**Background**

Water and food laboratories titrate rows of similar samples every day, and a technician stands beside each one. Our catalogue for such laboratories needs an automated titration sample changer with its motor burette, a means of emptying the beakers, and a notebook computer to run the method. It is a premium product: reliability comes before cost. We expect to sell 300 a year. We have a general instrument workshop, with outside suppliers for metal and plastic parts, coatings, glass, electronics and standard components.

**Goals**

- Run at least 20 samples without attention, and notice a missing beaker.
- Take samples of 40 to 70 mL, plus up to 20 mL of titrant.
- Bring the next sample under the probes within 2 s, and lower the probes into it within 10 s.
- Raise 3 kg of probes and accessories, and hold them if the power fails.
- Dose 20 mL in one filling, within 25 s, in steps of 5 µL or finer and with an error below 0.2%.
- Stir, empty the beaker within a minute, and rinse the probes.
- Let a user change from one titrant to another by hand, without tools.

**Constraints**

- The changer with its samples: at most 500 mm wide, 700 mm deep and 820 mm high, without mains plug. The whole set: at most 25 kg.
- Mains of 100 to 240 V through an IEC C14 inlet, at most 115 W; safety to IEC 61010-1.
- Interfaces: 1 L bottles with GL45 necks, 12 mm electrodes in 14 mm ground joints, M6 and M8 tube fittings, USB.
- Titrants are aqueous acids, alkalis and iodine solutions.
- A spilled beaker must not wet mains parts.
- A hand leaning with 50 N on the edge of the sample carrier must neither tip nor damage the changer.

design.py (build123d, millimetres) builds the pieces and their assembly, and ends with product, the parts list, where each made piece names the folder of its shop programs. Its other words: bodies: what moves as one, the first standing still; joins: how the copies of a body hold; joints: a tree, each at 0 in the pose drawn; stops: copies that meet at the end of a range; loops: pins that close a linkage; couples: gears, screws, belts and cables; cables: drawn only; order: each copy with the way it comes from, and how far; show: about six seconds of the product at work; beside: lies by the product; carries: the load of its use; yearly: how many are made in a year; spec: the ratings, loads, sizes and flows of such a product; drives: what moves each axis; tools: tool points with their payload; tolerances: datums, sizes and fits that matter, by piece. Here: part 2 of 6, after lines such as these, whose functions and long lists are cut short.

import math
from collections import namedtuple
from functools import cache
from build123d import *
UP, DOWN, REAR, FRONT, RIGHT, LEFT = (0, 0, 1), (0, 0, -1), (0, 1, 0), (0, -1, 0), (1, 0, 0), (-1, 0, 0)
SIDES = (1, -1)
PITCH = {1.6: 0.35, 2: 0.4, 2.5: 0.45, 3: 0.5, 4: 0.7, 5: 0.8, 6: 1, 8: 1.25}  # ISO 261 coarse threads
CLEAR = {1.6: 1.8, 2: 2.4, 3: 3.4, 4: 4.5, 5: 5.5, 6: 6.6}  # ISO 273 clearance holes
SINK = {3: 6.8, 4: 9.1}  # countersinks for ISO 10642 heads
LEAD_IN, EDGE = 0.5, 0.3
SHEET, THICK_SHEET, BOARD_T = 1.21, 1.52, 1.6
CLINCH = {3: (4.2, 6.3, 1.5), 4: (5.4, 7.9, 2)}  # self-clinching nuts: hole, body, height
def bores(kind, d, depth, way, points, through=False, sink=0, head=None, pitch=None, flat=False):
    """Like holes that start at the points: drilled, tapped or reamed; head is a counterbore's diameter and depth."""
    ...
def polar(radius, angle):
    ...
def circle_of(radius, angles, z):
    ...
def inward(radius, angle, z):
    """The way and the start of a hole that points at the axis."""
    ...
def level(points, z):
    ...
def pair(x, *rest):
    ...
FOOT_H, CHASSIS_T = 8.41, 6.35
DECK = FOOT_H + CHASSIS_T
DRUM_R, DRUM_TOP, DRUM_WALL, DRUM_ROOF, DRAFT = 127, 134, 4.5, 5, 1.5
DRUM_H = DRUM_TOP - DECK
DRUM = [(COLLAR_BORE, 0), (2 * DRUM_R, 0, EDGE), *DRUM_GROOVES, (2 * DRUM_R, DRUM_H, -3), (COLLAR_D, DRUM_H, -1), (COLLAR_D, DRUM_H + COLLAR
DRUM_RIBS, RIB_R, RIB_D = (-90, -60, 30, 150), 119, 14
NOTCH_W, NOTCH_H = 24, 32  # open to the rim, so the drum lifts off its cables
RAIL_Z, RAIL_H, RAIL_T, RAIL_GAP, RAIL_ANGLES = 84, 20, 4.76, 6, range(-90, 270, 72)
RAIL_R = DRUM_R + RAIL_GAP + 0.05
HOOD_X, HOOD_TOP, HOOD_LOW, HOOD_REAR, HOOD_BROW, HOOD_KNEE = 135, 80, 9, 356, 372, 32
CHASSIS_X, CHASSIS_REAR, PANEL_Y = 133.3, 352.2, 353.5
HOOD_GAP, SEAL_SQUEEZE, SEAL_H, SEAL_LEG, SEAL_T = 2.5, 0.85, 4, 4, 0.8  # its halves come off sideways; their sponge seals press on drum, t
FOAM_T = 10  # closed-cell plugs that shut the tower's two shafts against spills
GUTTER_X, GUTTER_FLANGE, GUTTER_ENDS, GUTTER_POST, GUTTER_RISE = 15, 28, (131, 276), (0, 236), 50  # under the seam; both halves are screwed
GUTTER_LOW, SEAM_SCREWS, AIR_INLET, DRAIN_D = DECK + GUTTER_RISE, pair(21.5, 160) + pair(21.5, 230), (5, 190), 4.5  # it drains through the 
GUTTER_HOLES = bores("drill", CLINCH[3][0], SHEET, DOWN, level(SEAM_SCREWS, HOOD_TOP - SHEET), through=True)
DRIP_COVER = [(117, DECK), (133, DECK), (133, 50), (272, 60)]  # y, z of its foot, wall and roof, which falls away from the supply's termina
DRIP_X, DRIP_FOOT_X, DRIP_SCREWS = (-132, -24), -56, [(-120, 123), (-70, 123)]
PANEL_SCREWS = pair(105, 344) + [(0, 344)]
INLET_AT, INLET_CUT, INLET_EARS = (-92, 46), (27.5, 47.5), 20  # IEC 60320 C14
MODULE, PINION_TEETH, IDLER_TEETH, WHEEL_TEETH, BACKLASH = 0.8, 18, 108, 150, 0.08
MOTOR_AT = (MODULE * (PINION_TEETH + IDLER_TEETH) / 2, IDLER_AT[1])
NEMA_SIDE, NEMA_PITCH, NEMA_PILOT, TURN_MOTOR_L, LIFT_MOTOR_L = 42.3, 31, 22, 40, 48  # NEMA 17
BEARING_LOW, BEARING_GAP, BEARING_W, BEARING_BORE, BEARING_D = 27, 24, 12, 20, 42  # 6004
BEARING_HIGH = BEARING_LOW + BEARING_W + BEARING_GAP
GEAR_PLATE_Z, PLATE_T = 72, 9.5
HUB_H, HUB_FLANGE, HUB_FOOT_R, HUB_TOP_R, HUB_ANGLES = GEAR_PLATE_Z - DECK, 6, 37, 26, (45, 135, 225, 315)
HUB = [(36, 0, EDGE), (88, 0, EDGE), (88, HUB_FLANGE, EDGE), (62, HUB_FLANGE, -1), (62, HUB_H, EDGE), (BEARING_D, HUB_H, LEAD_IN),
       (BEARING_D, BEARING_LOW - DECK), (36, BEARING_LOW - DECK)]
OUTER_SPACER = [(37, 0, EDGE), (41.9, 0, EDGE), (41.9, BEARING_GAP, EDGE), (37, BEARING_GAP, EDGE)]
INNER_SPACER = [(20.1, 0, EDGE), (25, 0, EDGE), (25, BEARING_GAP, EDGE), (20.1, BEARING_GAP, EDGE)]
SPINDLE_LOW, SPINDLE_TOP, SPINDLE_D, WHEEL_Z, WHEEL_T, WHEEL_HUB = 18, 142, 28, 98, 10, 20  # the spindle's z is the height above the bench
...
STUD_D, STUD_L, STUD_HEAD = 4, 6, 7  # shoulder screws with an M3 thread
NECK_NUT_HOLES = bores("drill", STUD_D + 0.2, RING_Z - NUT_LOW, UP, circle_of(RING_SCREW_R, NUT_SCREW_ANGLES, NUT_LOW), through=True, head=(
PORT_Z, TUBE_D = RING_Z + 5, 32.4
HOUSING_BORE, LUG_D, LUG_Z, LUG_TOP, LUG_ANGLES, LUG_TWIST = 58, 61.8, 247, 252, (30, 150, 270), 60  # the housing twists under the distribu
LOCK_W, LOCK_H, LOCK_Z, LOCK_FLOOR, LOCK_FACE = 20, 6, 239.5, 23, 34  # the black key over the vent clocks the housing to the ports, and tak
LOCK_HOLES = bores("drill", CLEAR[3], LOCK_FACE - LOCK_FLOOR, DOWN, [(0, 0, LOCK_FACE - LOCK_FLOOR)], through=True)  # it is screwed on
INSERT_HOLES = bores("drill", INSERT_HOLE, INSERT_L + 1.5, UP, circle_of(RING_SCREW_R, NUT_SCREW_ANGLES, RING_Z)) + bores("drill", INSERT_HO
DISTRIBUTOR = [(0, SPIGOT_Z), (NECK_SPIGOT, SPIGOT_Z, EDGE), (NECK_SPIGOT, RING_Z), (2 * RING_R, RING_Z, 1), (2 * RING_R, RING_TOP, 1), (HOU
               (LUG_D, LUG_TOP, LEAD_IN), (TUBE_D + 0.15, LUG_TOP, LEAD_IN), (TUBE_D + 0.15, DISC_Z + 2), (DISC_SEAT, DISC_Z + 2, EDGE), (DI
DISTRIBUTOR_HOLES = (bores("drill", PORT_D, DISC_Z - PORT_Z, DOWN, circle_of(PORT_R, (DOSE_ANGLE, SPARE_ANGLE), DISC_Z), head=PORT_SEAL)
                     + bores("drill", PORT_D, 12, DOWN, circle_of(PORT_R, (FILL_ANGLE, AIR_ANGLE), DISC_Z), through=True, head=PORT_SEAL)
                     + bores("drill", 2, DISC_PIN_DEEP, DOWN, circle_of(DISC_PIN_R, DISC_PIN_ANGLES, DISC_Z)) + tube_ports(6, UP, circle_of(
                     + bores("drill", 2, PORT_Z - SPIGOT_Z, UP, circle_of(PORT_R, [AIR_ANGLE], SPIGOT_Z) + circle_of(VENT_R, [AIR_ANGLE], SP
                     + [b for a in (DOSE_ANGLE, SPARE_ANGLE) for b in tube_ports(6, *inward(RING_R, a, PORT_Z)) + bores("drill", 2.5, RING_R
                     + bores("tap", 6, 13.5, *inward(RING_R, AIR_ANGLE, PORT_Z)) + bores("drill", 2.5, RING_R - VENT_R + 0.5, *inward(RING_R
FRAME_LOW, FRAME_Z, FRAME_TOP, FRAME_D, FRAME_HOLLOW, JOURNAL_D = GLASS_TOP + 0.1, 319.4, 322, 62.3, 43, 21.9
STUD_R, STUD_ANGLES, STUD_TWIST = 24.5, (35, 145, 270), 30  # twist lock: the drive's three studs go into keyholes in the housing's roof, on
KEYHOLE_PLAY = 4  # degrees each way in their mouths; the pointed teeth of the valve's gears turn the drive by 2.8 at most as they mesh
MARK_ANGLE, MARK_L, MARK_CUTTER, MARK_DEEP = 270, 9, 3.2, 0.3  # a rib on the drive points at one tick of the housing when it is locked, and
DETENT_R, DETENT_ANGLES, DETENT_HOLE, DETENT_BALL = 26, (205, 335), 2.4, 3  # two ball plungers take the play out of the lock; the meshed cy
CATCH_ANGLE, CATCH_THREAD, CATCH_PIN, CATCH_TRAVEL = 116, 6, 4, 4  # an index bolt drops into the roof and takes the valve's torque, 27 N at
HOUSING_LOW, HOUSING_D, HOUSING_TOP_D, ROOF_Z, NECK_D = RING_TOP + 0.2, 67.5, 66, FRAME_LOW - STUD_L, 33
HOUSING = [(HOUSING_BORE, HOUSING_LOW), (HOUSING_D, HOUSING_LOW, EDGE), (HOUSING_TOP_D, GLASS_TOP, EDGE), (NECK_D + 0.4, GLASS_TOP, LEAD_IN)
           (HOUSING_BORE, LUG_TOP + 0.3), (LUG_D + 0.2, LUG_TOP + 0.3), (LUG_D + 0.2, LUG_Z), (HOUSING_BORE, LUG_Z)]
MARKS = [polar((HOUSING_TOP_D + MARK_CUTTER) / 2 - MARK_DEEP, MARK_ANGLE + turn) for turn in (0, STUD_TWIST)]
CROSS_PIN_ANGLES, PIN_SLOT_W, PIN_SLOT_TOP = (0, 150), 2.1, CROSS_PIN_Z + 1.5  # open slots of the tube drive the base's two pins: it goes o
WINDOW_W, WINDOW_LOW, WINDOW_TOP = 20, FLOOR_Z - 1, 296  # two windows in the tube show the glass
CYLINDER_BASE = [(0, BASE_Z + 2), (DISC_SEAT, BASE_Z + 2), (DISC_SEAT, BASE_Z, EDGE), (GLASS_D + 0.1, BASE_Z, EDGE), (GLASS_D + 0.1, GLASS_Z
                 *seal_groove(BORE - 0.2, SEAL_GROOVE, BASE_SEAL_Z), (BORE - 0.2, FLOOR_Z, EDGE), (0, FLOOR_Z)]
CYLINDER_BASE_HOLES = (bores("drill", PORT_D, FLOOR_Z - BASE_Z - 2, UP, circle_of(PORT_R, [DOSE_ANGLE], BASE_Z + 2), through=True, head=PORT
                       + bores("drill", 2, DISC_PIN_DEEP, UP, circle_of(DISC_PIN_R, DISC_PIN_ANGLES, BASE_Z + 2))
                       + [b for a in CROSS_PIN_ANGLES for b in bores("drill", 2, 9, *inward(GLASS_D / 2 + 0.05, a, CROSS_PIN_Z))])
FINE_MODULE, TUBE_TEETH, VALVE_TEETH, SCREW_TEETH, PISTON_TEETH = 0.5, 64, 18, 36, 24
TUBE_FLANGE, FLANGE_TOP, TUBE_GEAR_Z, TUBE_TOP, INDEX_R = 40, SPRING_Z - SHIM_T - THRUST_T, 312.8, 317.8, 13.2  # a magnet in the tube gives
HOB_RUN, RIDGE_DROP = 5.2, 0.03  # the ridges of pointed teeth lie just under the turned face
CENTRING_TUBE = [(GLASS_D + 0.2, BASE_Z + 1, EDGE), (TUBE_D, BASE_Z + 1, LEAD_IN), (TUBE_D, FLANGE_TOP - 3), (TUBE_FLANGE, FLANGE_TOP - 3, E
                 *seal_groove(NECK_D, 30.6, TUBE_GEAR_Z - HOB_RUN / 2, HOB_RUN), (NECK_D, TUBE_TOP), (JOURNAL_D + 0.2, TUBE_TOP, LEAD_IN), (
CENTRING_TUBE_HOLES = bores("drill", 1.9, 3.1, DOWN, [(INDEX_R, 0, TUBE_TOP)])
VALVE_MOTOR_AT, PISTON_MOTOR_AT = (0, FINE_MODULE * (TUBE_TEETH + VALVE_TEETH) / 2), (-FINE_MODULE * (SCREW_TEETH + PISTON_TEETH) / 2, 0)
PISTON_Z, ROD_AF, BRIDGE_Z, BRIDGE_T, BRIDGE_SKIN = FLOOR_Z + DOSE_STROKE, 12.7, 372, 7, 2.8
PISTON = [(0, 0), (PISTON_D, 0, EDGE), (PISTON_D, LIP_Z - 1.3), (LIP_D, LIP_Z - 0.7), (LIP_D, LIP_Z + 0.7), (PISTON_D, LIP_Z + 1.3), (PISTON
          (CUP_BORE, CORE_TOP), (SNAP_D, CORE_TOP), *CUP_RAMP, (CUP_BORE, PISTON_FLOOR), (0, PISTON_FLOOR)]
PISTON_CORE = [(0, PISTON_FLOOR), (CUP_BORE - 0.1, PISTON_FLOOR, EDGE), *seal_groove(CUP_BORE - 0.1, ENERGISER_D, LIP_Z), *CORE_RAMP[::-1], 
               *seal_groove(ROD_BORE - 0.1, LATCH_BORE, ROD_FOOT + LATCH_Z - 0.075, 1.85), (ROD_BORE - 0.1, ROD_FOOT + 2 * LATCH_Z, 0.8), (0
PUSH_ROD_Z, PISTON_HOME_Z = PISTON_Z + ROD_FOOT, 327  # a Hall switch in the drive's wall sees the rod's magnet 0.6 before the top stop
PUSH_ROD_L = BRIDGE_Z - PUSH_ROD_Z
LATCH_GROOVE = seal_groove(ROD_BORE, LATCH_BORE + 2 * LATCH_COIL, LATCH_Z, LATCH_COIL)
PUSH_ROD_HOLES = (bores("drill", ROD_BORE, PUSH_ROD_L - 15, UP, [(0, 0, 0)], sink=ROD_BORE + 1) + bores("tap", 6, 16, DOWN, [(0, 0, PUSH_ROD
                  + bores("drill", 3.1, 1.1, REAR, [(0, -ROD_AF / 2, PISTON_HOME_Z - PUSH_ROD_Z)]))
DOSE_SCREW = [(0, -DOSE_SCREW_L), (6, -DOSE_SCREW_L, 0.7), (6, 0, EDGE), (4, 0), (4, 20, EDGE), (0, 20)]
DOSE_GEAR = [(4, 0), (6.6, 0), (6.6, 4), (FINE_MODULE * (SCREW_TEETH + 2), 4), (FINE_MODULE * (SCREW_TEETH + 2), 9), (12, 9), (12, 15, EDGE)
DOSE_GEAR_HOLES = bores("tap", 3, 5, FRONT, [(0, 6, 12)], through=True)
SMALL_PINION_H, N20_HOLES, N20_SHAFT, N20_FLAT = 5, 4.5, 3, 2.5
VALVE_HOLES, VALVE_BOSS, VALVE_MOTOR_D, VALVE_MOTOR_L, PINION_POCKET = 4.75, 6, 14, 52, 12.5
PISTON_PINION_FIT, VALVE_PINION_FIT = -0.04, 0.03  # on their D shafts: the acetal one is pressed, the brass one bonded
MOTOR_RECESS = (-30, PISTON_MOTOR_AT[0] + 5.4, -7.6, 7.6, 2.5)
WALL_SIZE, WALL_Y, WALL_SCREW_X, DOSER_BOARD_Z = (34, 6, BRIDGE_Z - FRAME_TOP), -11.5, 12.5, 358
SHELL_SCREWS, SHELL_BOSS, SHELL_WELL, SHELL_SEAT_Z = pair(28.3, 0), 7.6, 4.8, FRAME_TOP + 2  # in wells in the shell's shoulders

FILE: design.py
FRAME_HOLES = (bores("drill", CLEAR[3], FRAME_TOP - FRAME_Z, UP, pair(WALL_SCREW_X, WALL_Y, FRAME_Z), through=True, sink=SINK[3])
               + bores("drill", CLEAR[1.6], FRAME_TOP - FRAME_Z, UP, pair(VALVE_HOLES, VALVE_MOTOR_AT[1], FRAME_Z), through=True)
               + bores("drill", VALVE_BOSS + 0.1, FRAME_TOP - FRAME_Z, UP, [(*VALVE_MOTOR_AT, FRAME_Z)], through=True)
               + bores("drill", 3.1, FRAME_TOP - FRAME_Z, UP, [(INDEX_R, 0, FRAME_Z)], through=True)
               + bores("tap", 3, FRAME_TOP - FRAME_LOW, UP, circle_of(STUD_R, STUD_ANGLES, FRAME_LOW), through=True)
               + bores("tap", 5, FRAME_TOP - FRAME_LOW, UP, circle_of(DETENT_R, DETENT_ANGLES, FRAME_LOW), through=True) + bores("tap", 2, 5.5, DOWN, level(SHELL_SCREWS, FRAME_TOP))
               + bores("tap", CATCH_THREAD, FRAME_TOP - FRAME_LOW, UP, circle_of(DETENT_R, [CATCH_ANGLE], FRAME_LOW), through=True))
HOUSING_HOLES = (bores("drill", CATCH_PIN + 0.1, GLASS_TOP - ROOF_Z, DOWN, circle_of(DETENT_R, [CATCH_ANGLE], GLASS_TOP), through=True)
                 + bores("drill", DETENT_HOLE, GLASS_TOP - ROOF_Z, DOWN, circle_of(DETENT_R, DETENT_ANGLES, GLASS_TOP), through=True))
WALL_HOLES = (bores("tap", 3, 7, UP, pair(WALL_SCREW_X, 0, 0)) + bores("tap", 3, 7, DOWN, pair(WALL_SCREW_X, 0, WALL_SIZE[2]))
              + bores("tap", 2, WALL_SIZE[1], REAR, [(x, -WALL_SIZE[1] / 2, DOSER_BOARD_Z + y - FRAME_TOP) for x, y in DOSER_HOLES], through=True)
              + bores("drill", 3.1, WALL_SIZE[1], REAR, [(0, -WALL_SIZE[1] / 2, PISTON_HOME_Z - FRAME_TOP)], through=True))
GUARD_R, GUARD_HALF, GUARD_END, GUARD_H, GUARD_WALL, GUARD_ROUND = 12, 8.5, -21, 15.2, 1.3, 4.5  # a cap over the piston's gears; the cord runs over it, in a clip
GUARD_SCREWS, GUARD_EAR, GUARD_EAR_T, CLIP_L, CLIP_AXIS, CLIP_LIP = [(13.9, -4.5), (-12.5, 11)], 5.2, 2, 10, GUARD_H + 2, 1.2
BRIDGE = [(-21.5, -8), (-17, -14.5), (17, -14.5), (17, -5), (8, 11), (-17, 14.5), (-21.5, 8)]
BRIDGE_HOLES = (bores("drill", CLEAR[3], BRIDGE_T, UP, pair(WALL_SCREW_X, WALL_Y, 0), through=True) + bores("drill", 9, BRIDGE_T, UP, [(0, 0, 0)], through=True)
                + bores("drill", 4.2, BRIDGE_T, UP, [(*PISTON_MOTOR_AT, 0)], through=True) + bores("tap", 2, BRIDGE_T, UP, level(GUARD_SCREWS, 0), through=True)
                + bores("drill", CLEAR[1.6], BRIDGE_T, UP, [(PISTON_MOTOR_AT[0], s * N20_HOLES, 0) for s in SIDES], through=True))
SHELL_WALL, LAMPS_X, LAMPS_Z = 1.8, -13, (371, 378)
SHELL_LOW_R, SHELL_TOP_R, SHELL_FLAT_LOW, SHELL_FLAT_TOP, SHOULDER_Z, SHOULDER_TOP, CORD_Z = 33.4, 31, 25.4, 24.2, 324, 331, 393
CORD_SEAT, CORD_SEAT_D = 30.5, 11.5  # a flat for the cord's bush
SHELL_HOLES = bores("drill", 3, 6, REAR, [(LAMPS_X, -30, z) for z in LAMPS_Z], through=True)

# ---- Pump unit: the origin lies on the bench under the middle of its front
PUMP_AT, PUMP_X, PUMP_LOW, PUMP_FRONT_TOP, PUMP_TOP, PUMP_DEEP, PUMP_T, SKIN_T = (233, 372), 44.5, 5, 186, 212, 224, THICK_SHEET, 3.04
PUMP_SKIRT, PUMP_FLANGE, PUMP_BROW, SKIN_X = 57, 70, 8, PUMP_X + 0.6
BRACE_LOW, BRACE_TOP, BRACE_BAR = PUMP_FLANGE - 12, 182, 12  # two trusses, welded to the side flanges and both end walls, close the box
HOOK_AT, HOOK_D, HOOK_L, HOOK_SLIDE = (28, 171), 4, 6, 6  # y, z: pins in the cover slide forward into notches of the trusses
PUMP_SIDE = [(-1, PUMP_FRONT_TOP), (-1, 15), (8, PUMP_LOW + 1), (44, PUMP_LOW + 1), (78, PUMP_SKIRT), (PUMP_DEEP + 5, PUMP_SKIRT), (PUMP_DEEP + 5, PUMP_TOP + 0.5), (PUMP_BROW - 1, PUMP_TOP + 0.5)]  # y, z
PUMP_FEET, COVER_SCREW_Z, PUMP_CORD_AT, PUMP_LAMP_AT = pair(28, 26) + pair(28, 200), 196, (0, 35), (-25, 169)
ROTOR_AT, ROTOR_D, ROTOR_BACK, ROTOR_L, ROTOR_DISC, ROLLER_R, ROLLER_D = (-3, 82), 52, 6, 28, 4, 19.5, 12
ROLLER_ANGLES = [83 + 90 * k for k in range(4)]
ROTOR = [(8, 0, EDGE), (ROTOR_D, 0, EDGE), (ROTOR_D, ROTOR_DISC), (20, ROTOR_DISC), (20, ROTOR_L - ROTOR_DISC), (ROTOR_D, ROTOR_L - ROTOR_DISC), (ROTOR_D, ROTOR_L, EDGE),
         (CLEAR[4], ROTOR_L), (CLEAR[4], ROTOR_L - ROTOR_DISC), (8, ROTOR_L - ROTOR_DISC)]
ROTOR_SET_ANGLE = ROLLER_ANGLES[0] - 45
ROTOR_HOLES = (bores("ream", 3.97, ROTOR_L, DOWN, circle_of(ROLLER_R, ROLLER_ANGLES, ROTOR_L), through=True) + bores("drill", 4, 1, DOWN, circle_of(ROLLER_R, [a + 45 for a in ROLLER_ANGLES], ROTOR_L))
               + bores("drill", 3, 2, DOWN, circle_of(10, [220], ROTOR_L)) + bores("tap", 4, 7, *inward(10, ROTOR_SET_ANGLE, 10), through=True))
ROLLER = [(4.1, 0), (ROLLER_D, 0, LEAD_IN), (ROLLER_D, 19.6, LEAD_IN), (4.1, 19.6)]
HOSE_D, HOSE_BORE, HOSE_Y, SHOE_R, SHOE_WRAP = 9.6, 6.4, -20, 28.2, 50  # the rollers press the two walls of 1.6 into 2.7
HOSE_R = SHOE_R - HOSE_D / 2
SHOE_BACK, SHOE_T, SHOE_PIVOT, BOLT_PIVOT, BOLT_Y, SHOE_STOP = 10, 24, (-8, -44), (9, 44), -22, (-31, -46)  # x, z from the rotor's axis
SHOE = [(-12, -48), (-34, -22), (-34, 21), (-13, 38), (-13, 49), (1, 49), (1, 40), polar(SHOE_R, 180 - SHOE_WRAP), polar(SHOE_R, 180 + SHOE_WRAP), (-3.7, -40.5)]
SHOE_HOLES = bores("ream", 6, SHOE_T, DOWN, level([SHOE_PIVOT], SHOE_T), through=True)
PUMP_PLATE_T, PUMP_PLATE, PUMP_MOTOR_R = 6.35, (-37, 43, -56, 54), 14  # x and z from the rotor's axis
PRESS_L, PUMP_SHAFT = PUMP_T + 6, PUMP_T + PUMP_PLATE_T + ROTOR_BACK + ROTOR_L - ROTOR_DISC
PIN_SEAT, PIN_COLLAR = 8.04, 10.9  # the seats are knurled; the collars pass through the wall, so the plate comes out with pins and motor
PIN_FOOT = [(0, -PRESS_L), (PIN_SEAT, -PRESS_L, LEAD_IN), (PIN_SEAT, -PUMP_T), (PIN_COLLAR, -PUMP_T)]
SHOE_PIN = [*PIN_FOOT, (PIN_COLLAR, SHOE_BACK - 0.1, EDGE), (5.95, SHOE_BACK - 0.1), (5.95, SHOE_BACK + SHOE_T + 0.1), (5, SHOE_BACK + SHOE_T + 0.1),
            (5, SHOE_BACK + SHOE_T + 0.9), (5.95, SHOE_BACK + SHOE_T + 0.9), (5.95, SHOE_BACK + SHOE_T + 2.2, EDGE), (0, SHOE_BACK + SHOE_T + 2.2)]
BOLT_PIN = [*PIN_FOOT, (PIN_COLLAR, -BOLT_Y - 2.1, EDGE), (3.95, -BOLT_Y - 2.1), (3.95, 2.1 - BOLT_Y), (3.2, 2.1 - BOLT_Y), (3.2, 2.9 - BOLT_Y),
            (3.95, 2.9 - BOLT_Y), (3.95, 4.2 - BOLT_Y, EDGE), (0, 4.2 - BOLT_Y)]
BOLT_L, BOLT_SLOT, CLAMP_NUT_L = 50, 4.4, 16
CLAMP_NUT = [(4, 0), (7.5, 0, EDGE), (7.5, 5), (9.3, 5, EDGE), (9.3, CLAMP_NUT_L, EDGE), (4, CLAMP_NUT_L)]
HOSE_BLOCK, BLOCK_SCREWS = (30, 47.5, -40, 42, 32), [(38.5, -34), (38.5, 36)]  # x and z from the rotor's axis, and its depth
HOSE_BLOCK_HOLES = (bores("drill", CLEAR[4], HOSE_BLOCK[4], DOWN, level(BLOCK_SCREWS, HOSE_BLOCK[4]), through=True, head=(8, 6))
                    + bores("drill", 9.5, HOSE_BLOCK[1] - HOSE_BLOCK[0], LEFT, [(HOSE_BLOCK[1], s * HOSE_R, -HOSE_Y) for s in SIDES], through=True))
PUMP_PLATE_HOLES = (bores("ream", 8, PUMP_PLATE_T, DOWN, level([SHOE_PIVOT, BOLT_PIVOT], 0), through=True) + bores("tap", 4, PUMP_PLATE_T, DOWN, level([*BLOCK_SCREWS, SHOE_STOP], 0), through=True)
                    + bores("drill", CLEAR[3], PUMP_PLATE_T, DOWN, circle_of(PUMP_MOTOR_R, HUB_ANGLES, 0), through=True, sink=SINK[3]))
PUMP_TOP_HOLES = bores("drill", CLEAR[3], SKIN_T, FRONT, pair(25, PUMP_DEEP + SKIN_T, COVER_SCREW_Z), through=True)
PUMP_CHASSIS_HOLES = bores("drill", CLINCH[3][0], PUMP_T, FRONT, pair(25, PUMP_DEEP, COVER_SCREW_Z), through=True)

# ---- Notebook
NOTEBOOK_AT, NOTEBOOK_TURN, NOTEBOOK, LID_H, LID_TILT = (-462, -212), 59, (345, 228, 15), 228, 12
NOTEBOOK_PORTS = [(5, 22, 8, 13.5), (-14, -1, 8.5, 13.5), (-31, -18, 8.5, 13.5), (-90, -36, 10.5, 12)]  # on its left side: VGA, two USB and the card slot

# ---- Stop button: its box stands on the bench at the front, clear of the rack
STOP_AT, STOP_BOX, STOP_KNOB = (215, -170), (68, 52), 40


# ---- Features that many pieces share
LOW = (Align.CENTER, Align.CENTER, Align.MIN)
CUT = Mode.SUBTRACT
TOP, SIDE, FACE = Plane.XY, Plane.YZ, Plane.XZ  # FACE looks toward -y


def block(x0, x1, y0, y1, z0, z1, mode=Mode.ADD):
    with Locations((min(x0, x1), min(y0, y1), min(z0, z1))):
        Box(abs(x1 - x0), abs(y1 - y0), abs(z1 - z0), align=Align.MIN, mode=mode)


def disc(d, z0, z1, at=((0, 0),), mode=Mode.ADD):
    with Locations(*level(at, z0)):
        Cylinder(d / 2, z1 - z0, align=LOW, mode=mode)


def peg(d, length, way, points, mode=Mode.ADD):
    with Locations(*[Plane(origin=p, z_dir=way).location for p in points]):
        Cylinder(d / 2, length, align=LOW, mode=mode)


def outline(points, radius=0, plane=TOP):
    """A polygon; a point's third number breaks that corner: a chamfer, or a radius if negative."""
    spots = [Vector(*p[:2]) for p in points]
    runs = []
    for before, here, after, p in zip(spots[-1:] + spots, spots, spots[1:] + spots[:1], points):
        size = p[2] if len(p) > 2 else -radius
        a, b = (before - here).normalized(), (after - here).normalized()
        half = math.acos(max(-1, min(1, a.dot(b)))) / 2
        reach = size if size >= 0 else -size / math.tan(half)
        crown = here + (a + b).normalized() * (-size / math.sin(half) + size) if size < 0 else None
        runs.append((here + a * reach, crown, here + b * reach))
    edges = []
    for (start, crown, end), (following, _, _) in zip(runs, runs[1:] + runs[:1]):
        if (end - start).length > 1e-6:
            edges.append(Edge.make_line(start, end) if crown is None else Edge.make_three_point_arc(start, crown, end))
        if (following - end).length > 1e-6:
            edges.append(Edge.make_line(end, following))
    face = Face(Wire(edges))
    return plane * (face if face.normal_at().Z > 0 else -face)


def rectangle(x0, x1, y0, y1, radius=0, plane=TOP):
    return outline([(x0, y0), (x1, y0), (x1, y1), (x0, y1)], radius, plane)


def half_section(profile):
    """The section of a round piece from its diameters and heights."""
    return outline([(p[0] / 2, *p[1:]) for p in profile], plane=FACE)


def folded(points, thickness, radius, plane):
    """The section of a bent sheet; the points run along one face, with the metal to their left."""
    spots = [Vector(*p) for p in points]
    normals = [Vector(-(b - a).Y, (b - a).X).normalized() for a, b in zip(spots, spots[1:])]
    inner = [p + (m + n) * (thickness / (1 + m.dot(n))) for p, m, n in zip(spots, normals[:1] + normals, normals + normals[-1:])]
    radii = [(0, 0), *[(radius + thickness, radius) if m.cross(n).Z > 0 else (radius, radius + thickness) for m, n in zip(normals, normals[1:])], (0, 0)]
    return outline([(p.X, p.Y, -r) for p, (r, _) in zip(spots, radii)] + [(p.X, p.Y, -r) for p, (_, r) in zip(inner, radii)][::-1], plane=plane)


def gear_outline(module, teeth, z):
    """Involute teeth of 20 degrees, the first one on +x."""
    pitch, alpha = module * teeth / 2, math.radians(20)
    base, tip, root = pitch * math.cos(alpha), pitch + module, pitch - 1.25 * module

    def half(r):
        angle = math.acos(min(base / r, 1))
        return math.degrees((math.pi * module / 2 - BACKLASH) / (2 * pitch) + math.tan(alpha) - alpha - math.tan(angle) + angle)

    edges, start = [], max(base, root)
    for k in range(teeth):
        turn, step = 360 * k / teeth, 360 / teeth
        for side in SIDES:
            flank = [polar(r, turn + side * half(r)) for r in (start, (start + tip) / 2, tip)]
            edges.append(Edge.make_three_point_arc(*flank))
            if base > root:
                edges.append(Edge.make_line(polar(root, turn + side * half(base)), flank[0]))
        edges.append(Edge.make_line(polar(tip, turn - half(tip)), polar(tip, turn + half(tip))))
        edges.append(Edge.make_line(polar(root, turn + half(start)), polar(root, turn + step - half(start))))
    return TOP.offset(z) * Face(Wire(edges))


def cut_teeth(module, teeth, z0, z1):
    rim = TOP.offset(z0) * Face(Wire.make_circle(module * (teeth + 4) / 2))
    extrude(Face(rim.outer_wire(), [gear_outline(module, teeth, z0).outer_wire()]), amount=z1 - z0, dir=UP, mode=CUT)


def groove_depth(teeth, radius):
    return radius * math.tan(math.pi / teeth) + RIDGE_DROP


def point_teeth(teeth, bore, z):
    """V grooves of 90 degrees along the gaps of a fine gear's top face; they meet over each tooth, which so ends in a ridge."""
    inner, outer = bore / 2 - 0.7, FINE_MODULE * (teeth + 4) / 2
    deep = groove_depth(teeth, outer)
    section = outline([(0, z - deep), (deep + 0.1, z + 0.1), (-deep - 0.1, z + 0.1)], plane=SIDE.offset(outer))
    with PolarLocations(0, teeth, 180 / teeth):
        add(Solid.extrude(section, (inner - outer, 0, deep - groove_depth(teeth, inner))), mode=CUT)


def drill(holes):
    """Threads at their major diameter; a blind hole ends in the drill's point, three pitches below a thread, and a flat floor lies two below."""
    for h in holes:
        core = h.d - h.pitch if h.kind == "tap" else h.d
        deep = h.depth + (2 if h.flat else 3) * h.pitch
        mouth = [(0, -1), (h.d, -1)]
        if h.sink:
            mouth = [(0, -1), (h.sink, -1), (h.sink, 0), (h.d, (h.sink - h.d) / 2)]
        if h.head:
            mouth = [(0, -1), (h.head[0], -1), h.head, (h.d, h.head[1])]
        step = [(core, h.depth), (core, deep)] if h.kind == "tap" else []
        end = [(h.d, h.depth), (0, h.depth)] if h.through else [(h.d, h.depth), *step, (0, deep if h.flat else deep + 0.3 * core)]
        add(Plane(origin=h.at, z_dir=h.way) * Solid.revolve(half_section(mouth + end), 360, Axis.Z), mode=CUT)


def hexagon(flats, z0, z1, mode=Mode.ADD):
    extrude(outline([polar(flats / math.sqrt(3), 60 * k) for k in range(6)], plane=TOP.offset(z0)), amount=z1 - z0, mode=mode)


def turned(profile, holes=()):
    with BuildPart() as piece:
        revolve(half_section(profile), Axis.Z)
        drill(holes)
    return piece.part


# ---- Base
def make_chassis():
    with BuildPart() as chassis:
        with BuildSketch():
            Circle(DRUM_R)
            add(rectangle(-CHASSIS_X, CHASSIS_X, 2 * SHEET + 0.5, CHASSIS_REAR, 2))
            with Locations(*[(x, TOWER_Y + y) for x, y in PORTS]):
                Circle(CLEAR[6] / 2, mode=CUT)
            with Locations(AIR_INLET), GridLocations(12, 1, 5, 1):
                SlotOverall(70, 5, rotation=90, mode=CUT)  # air inlet
        extrude(amount=CHASSIS_T)
        drill(CHASSIS_HOLES)
    return chassis.part


def make_drum_hollow():
    inside, high = DRUM_R - DRUM_WALL + 0.15, DRUM_H - DRUM_ROOF
    lean = (high + 6) * math.tan(math.radians(DRAFT))
    with BuildPart() as hollow:
        with Locations((0, 0, -6)):
            Cone(inside, inside - lean, high + 6, align=LOW)
            with Locations(*circle_of(RIB_R + 1, DRUM_RIBS, 0)):
                Cone(RIB_D / 2 + 0.5, RIB_D / 2 + 0.5 + lean, high + 6, align=LOW, mode=CUT)
        fillet([edge for edge in hollow.edges() if edge.bounding_box().size.Z > high and edge.geom_type != GeomType.LINE], 8)
        fillet(hollow.edges().group_by(Axis.Z)[-1], 3)
        with Locations(*level(CODE_SCREWS, high)):
            add(turned([(0, -CODE_BOSS_H), (9, -CODE_BOSS_H), (10, 0, -2.5), (16, 0), (16, 1), (0, 1)]), mode=CUT)
        notch = [(-NOTCH_W / 2 - 1, -6), (NOTCH_W / 2 + 1, -6), (NOTCH_W / 2, NOTCH_H, -8), (-NOTCH_W / 2, NOTCH_H, -8)]
        extrude(outline(notch, plane=FACE.offset(10 - DRUM_R)), amount=20, dir=REAR)
    return hollow.part


def make_drum():
    with BuildPart() as drum:
        revolve(half_section(DRUM), Axis.Z)
        add(make_drum_hollow(), mode=CUT)
        drill(DRUM_HOLES)
    return drum.part


def make_rail():
    with BuildPart() as rail:
        with BuildSketch():
            Circle(RAIL_R + RAIL_T)
            Circle(RAIL_R, mode=CUT)
        extrude(amount=RAIL_H)
        drill(RAIL_HOLES)
    return rail.part


def hood_opening(gap, z):
    """What stands in the right hood's way, and a gap round it: the drum, the other half and the tower."""
    with BuildSketch(TOP.offset(z)) as opening:
        Circle(DRUM_R + gap)
        add(rectangle(-TOWER_X, gap, 0, HOOD_BROW + 1))
        add(rectangle(-TOWER_X, TOWER_X + gap, TOWER_Y + TOWER_FRONT - gap, TOWER_Y + TOWER_REAR + gap))
    return opening.sketch


def make_right_hood():
    with BuildPart() as hood:
        extrude(folded([(HOOD_X, HOOD_LOW), (HOOD_X, HOOD_TOP), (0, HOOD_TOP)], SHEET, SHEET, FACE.offset(-2 * SHEET)), amount=HOOD_BROW - 2 * SHEET, dir=REAR)
        extrude(outline([(HOOD_REAR, 0), (HOOD_BROW + 1, 0), (HOOD_BROW + 1, HOOD_TOP - 4), (HOOD_BROW, HOOD_TOP - 4), (HOOD_REAR, HOOD_KNEE)], plane=SIDE), amount=HOOD_X, both=True, mode=CUT)
        extrude(folded([(DRUM_R + 0.6, 0), (HOOD_X, 0), (HOOD_X, 8)], SHEET, SHEET, TOP.offset(HOOD_LOW)), amount=HOOD_TOP - HOOD_LOW - 4)
        extrude(hood_opening(HOOD_GAP, HOOD_TOP), amount=-SHEET, mode=CUT)
        disc(CLEAR[3], HOOD_TOP - SHEET, HOOD_TOP, SEAM_SCREWS[::2], CUT)
    return hood.part


def make_right_hood_seal():
    """Its leg sticks on the hood; its nose fills the gap and stands above it."""
    with BuildPart() as seal:
        extrude(hood_opening(HOOD_GAP + SEAL_LEG, HOOD_TOP), amount=SEAL_T)
        extrude(hood_opening(HOOD_GAP, HOOD_TOP - SHEET), amount=SEAL_H)
        extrude(hood_opening(-SEAL_SQUEEZE, HOOD_TOP), amount=SEAL_H, both=True, mode=CUT)
        block(-SEAL_SQUEEZE, HOOD_X, 2 * SHEET, HOOD_BROW, HOOD_LOW, HOOD_TOP + SEAL_H, Mode.INTERSECT)
    return seal.part


def make_left_hood_seal():
    with BuildPart() as seal:
        mirror(make_right_hood_seal(), about=SIDE)
    return seal.part


def make_left_hood():
    with BuildPart() as hood:
        mirror(make_right_hood(), about=SIDE)
    return hood.part


def make_hood_pillar():
    return turned(PILLAR, PILLAR_HOLES)


def make_seam_gutter():
    high, (front, rear) = HOOD_TOP - 2 * SHEET, GUTTER_ENDS
    half = [(GUTTER_X, GUTTER_LOW), (GUTTER_X, high), (GUTTER_FLANGE, high)]
    with BuildPart() as gutter:
        extrude(folded([(-x, z) for x, z in half[::-1]] + half, SHEET, SHEET, FACE.offset(-front)), amount=rear - front, dir=REAR)
        disc(CLEAR[3], GUTTER_LOW, GUTTER_LOW + SHEET, [GUTTER_POST], CUT)
        disc(DRAIN_D, GUTTER_LOW, GUTTER_LOW + SHEET, [AIR_INLET], CUT)
        drill(GUTTER_HOLES)
    return gutter.part

def make_drip_cover():
    (left, right), (toe, _), (wall, _) = DRIP_X, *DRIP_COVER[:2]
    with BuildPart() as cover:
        extrude(folded(DRIP_COVER, SHEET, SHEET, SIDE.offset(left)), amount=right - left, dir=RIGHT)
        block(DRIP_FOOT_X, right, toe, wall, DECK, DECK + 5, CUT)  # clear of the drum
        disc(CLEAR[3], DECK, DECK + SHEET, DRIP_SCREWS, CUT)
    return cover.part


def make_socket_panel():
    low, high = FOOT_H - SHEET, HOOD_TOP - SHEET - 0.2
    with BuildPart() as panel:
        extrude(folded([(PANEL_Y - 16, low), (PANEL_Y + SHEET, low), (PANEL_Y + SHEET, high)], SHEET, SHEET, SIDE), amount=CHASSIS_X - 1.5, both=True)
        disc(CLEAR[3], low, FOOT_H, PANEL_SCREWS, CUT)
        with BuildSketch(FACE.offset(-PANEL_Y)):
            with Locations(INLET_AT):
                RectangleRounded(*INLET_CUT, 1)
                with Locations(*pair(INLET_EARS, 0)):
                    Circle(CLEAR[3] / 2)
            with Locations(*[(MAIN_AT[0] + x, MAIN_Z + BOARD_T + SOCKET_AXIS) for x in DIN_SOCKETS]):
                Circle(6.5)
            with Locations((MAIN_AT[0] + USB_SOCKET, MAIN_Z + BOARD_T + 7.8)):
                RectangleRounded(14.4, 16.4, 1)
            with Locations(*[(MAIN_AT[0] + x, METER_Z + BOARD_T + SOCKET_AXIS) for x in PROBE_SOCKETS]):
                Circle(6)  # clear of the shells, which float with the measuring input
            with Locations((-54, 50)), GridLocations(6, 1, 3, 1):
                SlotOverall(40, 3, rotation=90)  # air outlet
        extrude(amount=-SHEET, mode=CUT)
    return panel.part


def bare_board(size, holes, d=3.2):
    with BuildPart() as board:
        with BuildSketch():
            RectangleRounded(*size, 2)
            with Locations(*holes):
                Circle(d / 2, mode=CUT)
        extrude(amount=BOARD_T)
    return board.part


def make_main_board():
    with BuildPart() as board:
        add(bare_board(MAIN_BOARD, MAIN_HOLES))
        for sockets, legs in ((DIN_SOCKETS, DIN_LEGS), ([USB_SOCKET], USB_LEGS)):
            disc(LEG_HOLE, 0, BOARD_T, [(at + x, MAIN_BOARD[1] / 2 + y) for at in sockets for x, y in legs], CUT)
    return board.part


def make_measuring_board():
    return bare_board(METER_BOARD, METER_HOLES)


def make_tower_board():
    return bare_board(TOWER_BOARD, TOWER_BOARD_HOLES)


def make_code_board():
    return bare_board(CODE_BOARD, [(0, y) for _, y in CODE_SCREWS])


def make_burette_board():
    return bare_board(DOSER_BOARD, DOSER_HOLES, 2.2)


# ---- Turntable drive
def make_hub():
    return turned(HUB, HUB_HOLES)


def make_outer_spacer():
    return turned(OUTER_SPACER)


def make_inner_spacer():
    return turned(INNER_SPACER)


def make_spindle():
    with BuildPart() as spindle:
        revolve(half_section(SPINDLE), Axis.Z)
        with BuildSketch(SIDE.offset(SPINDLE_D / 2 - 4)):
            with Locations((0, KEY_Z)):
                SlotOverall(KEY_L, KEY_W, rotation=90)
        extrude(amount=5, mode=CUT)
        drill(SPINDLE_HOLES)
    return spindle.part


def make_gear_plate():
    with BuildPart() as plate:
        extrude(outline(GEAR_PLATE, 10), amount=PLATE_T)
        disc(36, 0, PLATE_T, mode=CUT)
        disc(BEARING_D, 0, BEARING_HIGH + BEARING_W - GEAR_PLATE_Z, mode=CUT)  # centres on the upper bearing and clamps it
        disc(NEMA_PILOT + 0.1, 0, PLATE_T, [MOTOR_AT], CUT)
        drill(GEAR_PLATE_HOLES)
    return plate.part


def make_main_wheel():
    with BuildPart() as wheel:
        revolve(half_section(MAIN_WHEEL), Axis.Z)
        cut_teeth(MODULE, WHEEL_TEETH, 0, WHEEL_T)
        block(0, SPINDLE_D / 2 + 3.3, -KEY_W / 2, KEY_W / 2, 0, WHEEL_HUB, CUT)
        drill(MAIN_WHEEL_HOLES)
    return wheel.part


def make_idler_wheel():
    with BuildPart() as wheel:
        revolve(half_section(IDLER_WHEEL), Axis.Z)
        cut_teeth(MODULE, IDLER_TEETH, 6, CLUSTER_SEAT)
    return wheel.part


def make_idler_pinion():
    with BuildPart() as pinion:
        revolve(half_section(IDLER_PINION), Axis.Z)  # the seat is knurled
        cut_teeth(MODULE, PINION_TEETH, CLUSTER_SEAT, CLUSTER_L)
    return pinion.part


def make_idler_pin():
    return turned(IDLER_PIN)


def make_motor_pinion():
    with BuildPart() as pinion:
        revolve(half_section(MOTOR_PINION), Axis.Z)
        cut_teeth(MODULE, PINION_TEETH, 6, 14.5)
        drill(MOTOR_PINION_HOLES)
    return pinion.part


def make_home_disc():
    with BuildPart() as home:
        with BuildSketch():
            Circle(HOME_DISC_D / 2)
            Circle(20.5, mode=CUT)
            with Locations(*[polar(DISC_SCREW_R, a) for a in THIRDS]):
                Circle(CLEAR[3] / 2, mode=CUT)
            with PolarLocations(45, 6, 30):
                Circle(12, mode=CUT)
            with Locations((HOME_DISC_D / 2, 0)):
                Rectangle(14, 1.5, mode=CUT)  # home slot
        extrude(amount=HOME_DISC_T)
        drill(HOME_DISC_HOLES)
    return home.part


def make_platter():
    return turned(PLATTER, PLATTER_HOLES)


# ---- Rack
def make_lower_rack_plate():
    with BuildPart() as plate:
        with BuildSketch():
            Circle(RACK_D / 2)
            Circle(SPIGOT_D / 2, mode=CUT)
        extrude(amount=RACK_T)
        disc(BEAKER_SEAT, RACK_T - SEAT_DEEP, RACK_T, [polar(BEAKER_CIRCLE, a) for a in BEAKER_ANGLES], CUT)
        disc(MAGNET_D + 0.1, 0, MAGNET_L + 0.1, [(CODE_X, y) for y in CODE_SPOTS], CUT)
        drill(LOWER_RACK_HOLES)
    return plate.part


def make_upper_rack_plate():
    with BuildPart() as plate:
        with BuildSketch():
            Circle(RACK_D / 2)
            Circle(RACK_EYE / 2, mode=CUT)
            with PolarLocations(BEAKER_CIRCLE, BEAKERS, BEAKER_ANGLES[0]):
                Circle(BEAKER_HOLE / 2, mode=CUT)
        extrude(amount=RACK_T)
        drill(UPPER_RACK_HOLES)
    return plate.part


def make_rack_post():
    return turned(RACK_POST, RACK_POST_HOLES)


def make_rack_grip():
    return turned(GRIP, GRIP_HOLES)


def make_beaker():
    hollow = BEAKER_LOW - 2 * BEAKER_RING
    return turned([(0, BEAKER_FOOT), (hollow - 0.2, BEAKER_FOOT, -0.5), (hollow, 0), (BEAKER_LOW, 0, EDGE), (BEAKER_HIGH, BEAKER_H), *BEAKER_INSIDE[2::-1]])


# ---- Tower
def tower_section():
    with BuildSketch() as section:
        add(rectangle(TOWER_X - TOWER_WALL, TOWER_X, TOWER_FRONT, TOWER_REAR, 0.8))
        add(rectangle(TOWER_X - 7, TOWER_X, TOWER_FRONT, PORTS[0][1], 0.8))
        add(rectangle(0, TOWER_X - 1, WEB_FRONT, WEB_REAR))
        for x, y in PORTS[::2]:
            add(rectangle(x - PORT_BOSS / 2, TOWER_X - 1, y - PORT_BOSS / 2, y + PORT_BOSS / 2, 3))
        mirror(about=Plane.YZ)
        with Locations(*PORTS):
            Circle((6 - PITCH[6]) / 2, mode=CUT)
    return section.sketch


def make_tower():
    with BuildPart() as tower:
        extrude(tower_section(), amount=TOWER_TOP - DECK)
        drill(TOWER_HOLES)
    return tower.part


def make_tower_floor():
    with BuildPart() as floor:
        with BuildSketch():
            add(rectangle(TOWER_WALL - TOWER_X, TOWER_X - TOWER_WALL, TOWER_FRONT, WEB_FRONT))
            add(rectangle(7 - TOWER_X, TOWER_X - 7, TOWER_FRONT, PORTS[0][1]) + rectangle(-TOWER_X, TOWER_X, PORTS[0][1], WEB_FRONT), mode=Mode.INTERSECT)
            add(Face(tower_section().face().outer_wire()), mode=CUT)
        extrude(amount=FOAM_T)
    return floor.part


def make_shaft_plug():
    inside = REAR_X - THICK_SHEET
    with BuildPart() as plug:
        with BuildSketch():
            add(rectangle(-inside, inside, WEB_REAR, TOWER_REAR - THICK_SHEET, THICK_SHEET))
            add(Face(tower_section().face().outer_wire()), mode=CUT)
            with Locations((HOME_LEAD_AT[0] - 2, HOME_LEAD_AT[1])):
                SlotCenterToCenter(4, HOME_LEAD_D, mode=CUT)
        extrude(amount=FOAM_T)
    return plug.part


def make_front_cover():
    with BuildPart() as cover:
        extrude(folded([(-COVER_X, COVER_REAR), (-COVER_X, COVER_FRONT), (COVER_X, COVER_FRONT), (COVER_X, COVER_REAR)], COVER_T, COVER_T, TOP), amount=COVER_TOP - COVER_LOW)
        screws = SENSOR_SCREWS + pair(COVER_SCREW_X, MOTOR_SCREW_Z) + pair(COVER_SCREW_X, TOP_SCREW_Z)
        peg(CLEAR[3], COVER_T, REAR, [(x, COVER_FRONT, z - COVER_LOW) for x, z in screws], CUT)
        peg(4.4, COVER_T, REAR, [(0, COVER_FRONT, z - COVER_LOW) for z in SENSOR_EYES], CUT)
    return cover.part


def make_rear_panel():
    ears = ([(RINSE_PUMP_AT[0], RINSE_PUMP_AT[1] + s * RINSE_PUMP_EARS) for s in SIDES] + [(VALVE_AT[0], VALVE_AT[1] + s * VALVE_EARS) for s in SIDES]
            + pair(MANIFOLD_EARS[0], MANIFOLD_AT[1] + MANIFOLD_EARS[1]))
    edge = TOWER_REAR - REAR_FLANGE + 0.5
    with BuildPart() as panel:
        extrude(folded([(REAR_X, edge), (REAR_X, TOWER_REAR), (-REAR_X, TOWER_REAR), (-REAR_X, edge)], THICK_SHEET, THICK_SHEET, TOP), amount=REAR_TOP - REAR_LOW)
        for d, spots in ((CLEAR[3], ears), (SOCKET_THREAD + 0.2, TOWER_SOCKETS.values()), (GROMMET_HOLE, GROMMETS)):
            peg(d, THICK_SHEET, FRONT, [(x, TOWER_REAR, z - REAR_LOW) for x, z in spots], CUT)
        drill(REAR_PANEL_HOLES)
    return panel.part


def make_motor_plate():
    with BuildPart() as plate:
        extrude(rectangle(-PLATE_X, PLATE_X, PLATE_FRONT, WEB_FRONT, 1), amount=PLATE_T)
        disc(NEMA_PILOT + 0.1, 0, PLATE_T, mode=CUT)
        disc(ROD_D + 0.1, PLATE_T - ROD_SEAT, PLATE_T, RODS, CUT)
        drill(MOTOR_PLATE_HOLES)
    return plate.part


def make_top_plate():
    half = [(PLATE_X, PLATE_FRONT, -1), (PLATE_X, TOWER_FRONT + 2, -7), (TOWER_X, TOWER_FRONT + 2, -2), (TOWER_X, WEB_REAR - 0.3, -2)]
    with BuildPart() as plate:
        extrude(outline(half + [(-x, y, r) for x, y, r in half[::-1]]), amount=PLATE_T)
        disc(LIFT_SEAT, 0, 7, mode=CUT)
        disc(ROD_D + 0.1, 0, ROD_SEAT, RODS, CUT)
        drill(TOP_PLATE_HOLES)
    return plate.part


def make_carriage():
    front, rear = WING_Y - WING_T / 2, WING_Y + WING_T / 2
    half = [(CARRIAGE_X, CARRIAGE_FRONT, -1), (CARRIAGE_X, front, -CARRIAGE_FILLET), (WING_X, front, 0), (WING_X, rear, 0), (CARRIAGE_X, rear, -CARRIAGE_FILLET), (CARRIAGE_X, CARRIAGE_REAR, -1)]
    with BuildPart() as carriage:
        extrude(outline(half + [(-x, y, r) for x, y, r in half[::-1]]), amount=CARRIAGE_H)
        disc(NUT_FLANGE + 1, 0, NUT_RECESS, mode=CUT)
        drill(CARRIAGE_HOLES + TARGET_HOLES)
    return carriage.part


def cap_body(inset, below):
    """Its walls have their nominal sizes at the height of its screws."""
    fall = (CAP_TOP - CAP_KNEE) / (CAP_RIDGE - CAP_FRONT)
    slope, low, top = math.hypot(1, fall), CAP_LOW - below, CAP_TOP - inset

    def drawn_in(z):
        return inset + CAP_DRAFT * (z - TOP_SCREW_Z)

    def plan(z):
        k = drawn_in(z)
        half = [(CAP_NOSE_X - k, CAP_FRONT + k, inset - 5), (CAP_NOSE_X - k, CAP_STEP + k - CAP_WALL), (CAP_X - k, CAP_STEP + k - CAP_WALL, -0.6), (CAP_X - k, CAP_REAR - k, inset - 3)]
        return outline(half + [(-p[0], *p[1:]) for p in half[::-1]], plane=TOP.offset(z))

    side = [(CAP_FRONT + inset - 0.2, low), (CAP_REAR - inset + 0.2, low), (CAP_REAR - drawn_in(top) + 0.2, top, inset - 3),
            (CAP_RIDGE + inset * (slope - 1) / fall, top, inset - 12), (CAP_FRONT + inset - 0.1, CAP_KNEE + inset * (fall - slope), inset - 4)]
    with BuildPart() as body:
        loft([plan(low), plan(top + 1)], ruled=True)
        extrude(outline(side, plane=SIDE), amount=CAP_X + 1, both=True, mode=Mode.INTERSECT)
    return body.part


def make_tower_cap(drilled=True):
    with BuildPart() as hollow:
        add(cap_body(CAP_WALL, 1))
        for side in SIDES:  # ribs that stand on the top plate
            for y in (-15, 14):
                extrude(rectangle(side * (TOWER_X - 4), side * CAP_X, y - 0.7, y + 0.7, plane=TOP.offset(TOWER_TOP + PLATE_T)), amount=40, taper=-0.6, mode=CUT)
    with BuildPart() as cap:
        add(cap_body(0, 0))
        add(hollow.part, mode=CUT)
        under_the_nose = [(CAP_FRONT - 1, CAP_LOW), (CAP_STEP + 0.9, CAP_LOW), (CAP_STEP + 0.6, CAP_NOSE_LOW), (CAP_FRONT - 1, CAP_NOSE_LOW)]
        extrude(outline(under_the_nose, plane=SIDE), amount=CAP_X + 1, both=True, mode=CUT)
        extrude(rectangle(-CHAIN_W / 2 - 2, CHAIN_W / 2 + 2, CAP_NOTCH - 1, CAP_REAR + 3, plane=TOP.offset(CAP_LOW)), amount=CAP_TOP - CAP_LOW + 1, taper=1, mode=CUT)
        drill(CAP_HOLES if drilled else [])
    return cap.part


def make_rinse_distributor():
    with BuildPart() as manifold:
        extrude(rectangle(-MANIFOLD_X, MANIFOLD_X, 0, MANIFOLD_DEEP, 1, TOP.offset(MANIFOLD_LOW)), amount=MANIFOLD_TOP - MANIFOLD_LOW)
        drill(MANIFOLD_HOLES)
    return manifold.part


def make_shield():
    with BuildPart() as shield:
        with BuildSketch():
            for radius, mode in ((SHIELD_R, Mode.ADD), (SHIELD_R - SHIELD_T, CUT)):
                add(outline([(-radius, SHIELD_LEG), (-radius, -radius, -radius), (radius, -radius, -radius), (radius, SHIELD_LEG)]), mode=mode)
        extrude(amount=SHIELD_TOP - SHIELD_LOW)
        with BuildSketch(SIDE):  # slots by which it slides on from the front, and drops
            for z, wide in ((KNOB_Z, 4.4), (GUIDE_Z, 8.3)):
                with Locations((TOWER_Y + SHIELD_SCREW_Y - SHIELD_Y, z - SHIELD_LOW - SHIELD_HOOK)):
                    with Locations((15, 0)):
                        SlotCenterToCenter(30, wide)
                    with Locations((0, SHIELD_HOOK / 2)):
                        SlotCenterToCenter(SHIELD_HOOK, wide, rotation=90)
        extrude(amount=SHIELD_R, both=True, mode=CUT)
    return shield.part


def make_shield_guide():
    return turned(SHIELD_GUIDE)


# ---- Lift head
def make_lift_cheek():
    with BuildPart() as cheek:
        extrude(outline(CHEEK, 2), amount=CHEEK_T)
        drill(CHEEK_HOLES)
    return cheek.part


def make_head_extension():
    with BuildPart() as extension:
        block(-WING_X, WING_X, -EXTENSION_L, 0, 0, EXTENSION_H)
        drill(EXTENSION_HOLES)
    return extension.part


def make_head_holder():
    with BuildPart() as holder:
        with BuildSketch():
            Circle(HOLDER_D / 2)
            add(outline([(-HOLDER_X, HOLDER_REAR, -1), polar(HOLDER_D / 2, 170), polar(HOLDER_D / 2, 10), (HOLDER_X, HOLDER_REAR, -1)]))
        extrude(amount=HOLDER_T)
        extrude(rectangle(-HOLDER_X, HOLDER_X, HOLDER_REAR - 8, HOLDER_REAR, 1), amount=-HOLDER_DROP)  # heel against the extension
        disc(8, -5, 0, [polar(HEAD_SCREW_R, HOLDER_STOP_ANGLE)])
        disc(HEAD_D, 0, HOLDER_T, mode=CUT)
        drill(HOLDER_HOLES)
    return holder.part


def chain_pivots(bends):
    """y, z and slope of the link that starts at each pivot."""
    (y, z), slope, pivots = CHAIN_START, 0, []
    for bend in bends:
        slope += bend
        pivots.append((y, z, slope))
        y, z = y - CHAIN_PITCH * math.sin(math.radians(slope)), z + CHAIN_PITCH * math.cos(math.radians(slope))
    return pivots


PIVOTS = chain_pivots(CHAIN_BENDS)
POST_FRONT = PIVOTS[-1][0] + CHAIN_H / 2 - EXTENSION_REAR

CHAIN_POST_HOLES = bores("drill", CLINCH[4][0], POST_T, REAR, [p for z in BRACKET_SCREWS for p in pair(BRACKET_SCREW_X, POST_FRONT, PIVOTS[-1][1] - z - CARRIAGE_TOP)], through=True)


def make_chain_post():
    with BuildPart() as post:
        extrude(folded([(POST_FRONT, PIVOTS[-1][1] - 14 - CARRIAGE_TOP), (POST_FRONT, 0), (-8, 0)], POST_T, POST_T, SIDE), amount=POST_X, both=True)
        disc(CLEAR[4], 0, POST_T, POST_SCREWS, CUT)
        drill(CHAIN_POST_HOLES)
    return post.part


STIRRER_AXIS = Vector(*polar(math.sin(math.radians(STIRRER_TILT)), math.degrees(math.atan2(*STIRRER_AT[::-1]))), math.cos(math.radians(STIRRER_TILT)))
SOCKETS = [Plane(origin=(*ELECTRODE_AT, HEAD_FLANGE)), Plane(origin=(*STIRRER_AT, HEAD_FLANGE), x_dir=Vector(REAR).cross(STIRRER_AXIS), z_dir=STIRRER_AXIS)]


def make_titration_head():
    narrow = TAPER_D - TAPER_L / 10
    with BuildPart() as head:
        revolve(half_section(HEAD), Axis.Z)
        block(-HOLDER_X, HOLDER_X, HEAD_FLAT, HOLDER_D / 2, 0, HEAD_FLANGE, CUT)
        for socket in SOCKETS:
            add(socket * turned([(0, 1), (TAPER_D + 0.1, 1), (narrow, -TAPER_L), (narrow, HEAD_LOW - 5), (0, HEAD_LOW - 5)]), mode=CUT)
        add(SOCKETS[1] * turned([(0, -SPOT_FACE_DEEP), (SPOT_FACE_D, -SPOT_FACE_DEEP), (SPOT_FACE_D, 1), (0, 1)]), mode=CUT)
        drill(HEAD_HOLES + NOZZLE_HOLES)
    return head.part


# ---- Burette
def gl45_turns(d, wide, z, turns):
    """Turns of a thread's ridge with flanks of 30 degrees, so wide at its diameter d; the first starts on +x at the height z."""
    deep = (d - GL45_ROOT) / 2 + 0.1
    foot = wide / 2 + deep * math.tan(math.radians(30))
    section = outline([(d / 2 - deep, z - foot), (d / 2, z - wide / 2), (d / 2, z + wide / 2), (d / 2 - deep, z + foot)], plane=FACE)
    turn = Solid.sweep(section, Wire([Edge.make_helix(GL45_PITCH, GL45_PITCH, d / 2, (0, 0, z))]), is_frenet=True)
    return [Pos(0, 0, GL45_PITCH * k) * turn for k in range(turns)]


def make_neck_nut():
    with BuildPart() as nut:
        revolve(half_section(NECK_NUT), Axis.Z)
        for turn in gl45_turns(GL45_NUT, GL45_GROOVE, GL45_Z - GL45_PITCH, 5):
            add(turn, mode=CUT)
        drill(NECK_NUT_HOLES)
    return nut.part


def lug_outline(clear, turn, z):
    """A circle with three flats, between which the lugs stand."""
    with BuildSketch(TOP.offset(z)) as lugs:
        Circle(LUG_D / 2 + clear)
        RegularPolygon(HOUSING_BORE / 2 + clear, 3, major_radius=False, rotation=LUG_ANGLES[0] + turn, mode=Mode.INTERSECT)
        fillet(lugs.vertices(), 10)
    return lugs.sketch


def keyholes(z):
    with BuildSketch(TOP.offset(z)) as holes:
        for a in STUD_ANGLES:
            SlotArc(Edge.make_circle(STUD_R, start_angle=a, end_angle=a + STUD_TWIST), STUD_D + 0.1)
            mouth = [Vector(*polar(STUD_R, a + STUD_TWIST + side * KEYHOLE_PLAY)) for side in SIDES]
            SlotCenterPoint((mouth[0] + mouth[1]) / 2, mouth[0], STUD_HEAD + 0.5)
    return holes.sketch


def lock_outline(play=0, plane=TOP):
    return rectangle(-LOCK_W / 2 - play, LOCK_W / 2 + play, -LOCK_H / 2 - play, LOCK_H / 2 + play, 2, plane)


def lock_seat():
    return lock_outline(0.05, FACE.shift_origin((0, 0, LOCK_Z)).offset(LOCK_FLOOR))


def lock_notch():
    return rectangle(-LOCK_W / 2 - 0.05, LOCK_W / 2 + 0.05, -HOUSING_D / 2 - 3, 3 - HOUSING_BORE / 2, 2, TOP.offset(LOCK_Z + LOCK_H / 2 + 0.3))


def make_lock_key():
    with BuildPart() as key:
        extrude(lock_outline(), amount=LOCK_FACE - LOCK_FLOOR)
        drill(LOCK_HOLES)
    return key.part


def make_distributor():
    with BuildPart() as distributor:
        revolve(half_section(DISTRIBUTOR), Axis.Z)
        with BuildSketch(TOP.offset(LUG_Z)):
            with PolarLocations(HOUSING_BORE / 2, len(LUG_ANGLES), LUG_ANGLES[0] + LUG_TWIST):
                Rectangle(5, 30, align=(Align.MIN, Align.CENTER))
        extrude(amount=LUG_TOP - LUG_Z, mode=CUT)
        extrude(lock_seat(), amount=LOCK_FACE - LOCK_FLOOR, mode=CUT)
        drill(DISTRIBUTOR_HOLES + INSERT_HOLES)
    return distributor.part


def make_dosing_housing():
    with BuildPart() as housing:
        revolve(half_section(HOUSING), Axis.Z)
        extrude(lug_outline(0.1, LUG_TWIST, HOUSING_LOW), amount=LUG_Z - HOUSING_LOW, mode=CUT)
        extrude(keyholes(ROOF_Z), amount=GLASS_TOP - ROOF_Z, mode=CUT)
        extrude(lock_notch(), amount=-2 * LOCK_H, mode=CUT)
        disc(MARK_CUTTER, GLASS_TOP - MARK_L, GLASS_TOP, MARKS, CUT)
        drill(HOUSING_HOLES)
    return housing.part


def make_cylinder_base():
    return turned(CYLINDER_BASE, CYLINDER_BASE_HOLES)


def tube_window():
    return rectangle(-WINDOW_W / 2, WINDOW_W / 2, WINDOW_LOW, WINDOW_TOP, 5, FACE)


def pin_slots():
    with BuildSketch(TOP.offset(PIN_SLOT_TOP)) as slots:
        for a in CROSS_PIN_ANGLES:
            with Locations(polar((GLASS_D + TUBE_D) / 4, a)):
                SlotOverall(6, PIN_SLOT_W, rotation=a)
    return slots.sketch


def make_centring_tube():
    with BuildPart() as tube:
        revolve(half_section(CENTRING_TUBE), Axis.Z)
        extrude(tube_window(), amount=TUBE_D, both=True, mode=CUT)
        extrude(pin_slots(), amount=BASE_Z - PIN_SLOT_TOP, mode=CUT)
        cut_teeth(FINE_MODULE, TUBE_TEETH, TUBE_GEAR_Z, TUBE_TOP)
        point_teeth(TUBE_TEETH, JOURNAL_D, TUBE_TOP)
        drill(CENTRING_TUBE_HOLES)
    return tube.part


def make_piston():
    return turned(PISTON)


def make_piston_core():
    return turned(PISTON_CORE)


def make_push_rod():
    with BuildPart() as rod:
        hexagon(ROD_AF, 0, PUSH_ROD_L)
        revolve(half_section(LATCH_GROOVE), Axis.Z, mode=CUT)
        drill(PUSH_ROD_HOLES)
    return rod.part


def make_piston_screw():
    with BuildPart() as screw:
        revolve(half_section(DOSE_SCREW), Axis.Z)
        block(-2, 2, 1.6, 2, 13, 20, CUT)  # flat for the set screw
    return screw.part


def make_screw_gear():
    with BuildPart() as gear:
        revolve(half_section(DOSE_GEAR), Axis.Z)
        cut_teeth(FINE_MODULE, SCREW_TEETH, 4, 9)
        drill(DOSE_GEAR_HOLES)
    return gear.part


def d_shaft(diameter, flat, z=0):
    with BuildSketch(TOP.offset(z)) as section:
        Circle(diameter / 2)
        with Locations((0, flat - diameter / 2)):
            Rectangle(diameter, diameter, align=(Align.CENTER, Align.MIN), mode=CUT)
    return section.sketch


def small_pinion(teeth, fit):
    with BuildPart() as pinion:
        extrude(gear_outline(FINE_MODULE, teeth, 0), amount=SMALL_PINION_H, dir=UP)
        extrude(d_shaft(N20_SHAFT + fit, N20_FLAT + fit), amount=SMALL_PINION_H, mode=CUT)
    return pinion.part


def make_piston_pinion():
    return small_pinion(PISTON_TEETH, PISTON_PINION_FIT)


def make_valve_pinion():
    with BuildPart() as pinion:
        add(small_pinion(VALVE_TEETH, VALVE_PINION_FIT))
        point_teeth(VALVE_TEETH, N20_SHAFT, SMALL_PINION_H)
    return pinion.part


def make_drive_frame():
    with BuildPart() as frame:
        disc(FRAME_D, FRAME_LOW, FRAME_TOP)
        disc(FRAME_HOLLOW, FRAME_LOW, FRAME_Z, mode=CUT)
        disc(PINION_POCKET, FRAME_LOW, FRAME_Z, [VALVE_MOTOR_AT], CUT)
        disc(JOURNAL_D, FRAME_LOW + 1, FRAME_Z)  # journal of the centring tube
        hexagon(ROD_AF + 0.1, FRAME_LOW, FRAME_TOP, CUT)
        drill(FRAME_HOLES)
    return frame.part


def make_drive_wall():
    with BuildPart() as wall:
        Box(*WALL_SIZE, align=LOW)
        drill(WALL_HOLES)
    return wall.part


def make_drive_bridge():
    with BuildPart() as bridge:
        extrude(outline(BRIDGE, 2), amount=BRIDGE_T)
        disc(DOSE_SEAT, 0, 5, mode=CUT)
        extrude(rectangle(*MOTOR_RECESS), amount=BRIDGE_T - BRIDGE_SKIN, mode=CUT)
        drill(BRIDGE_HOLES)
    return bridge.part
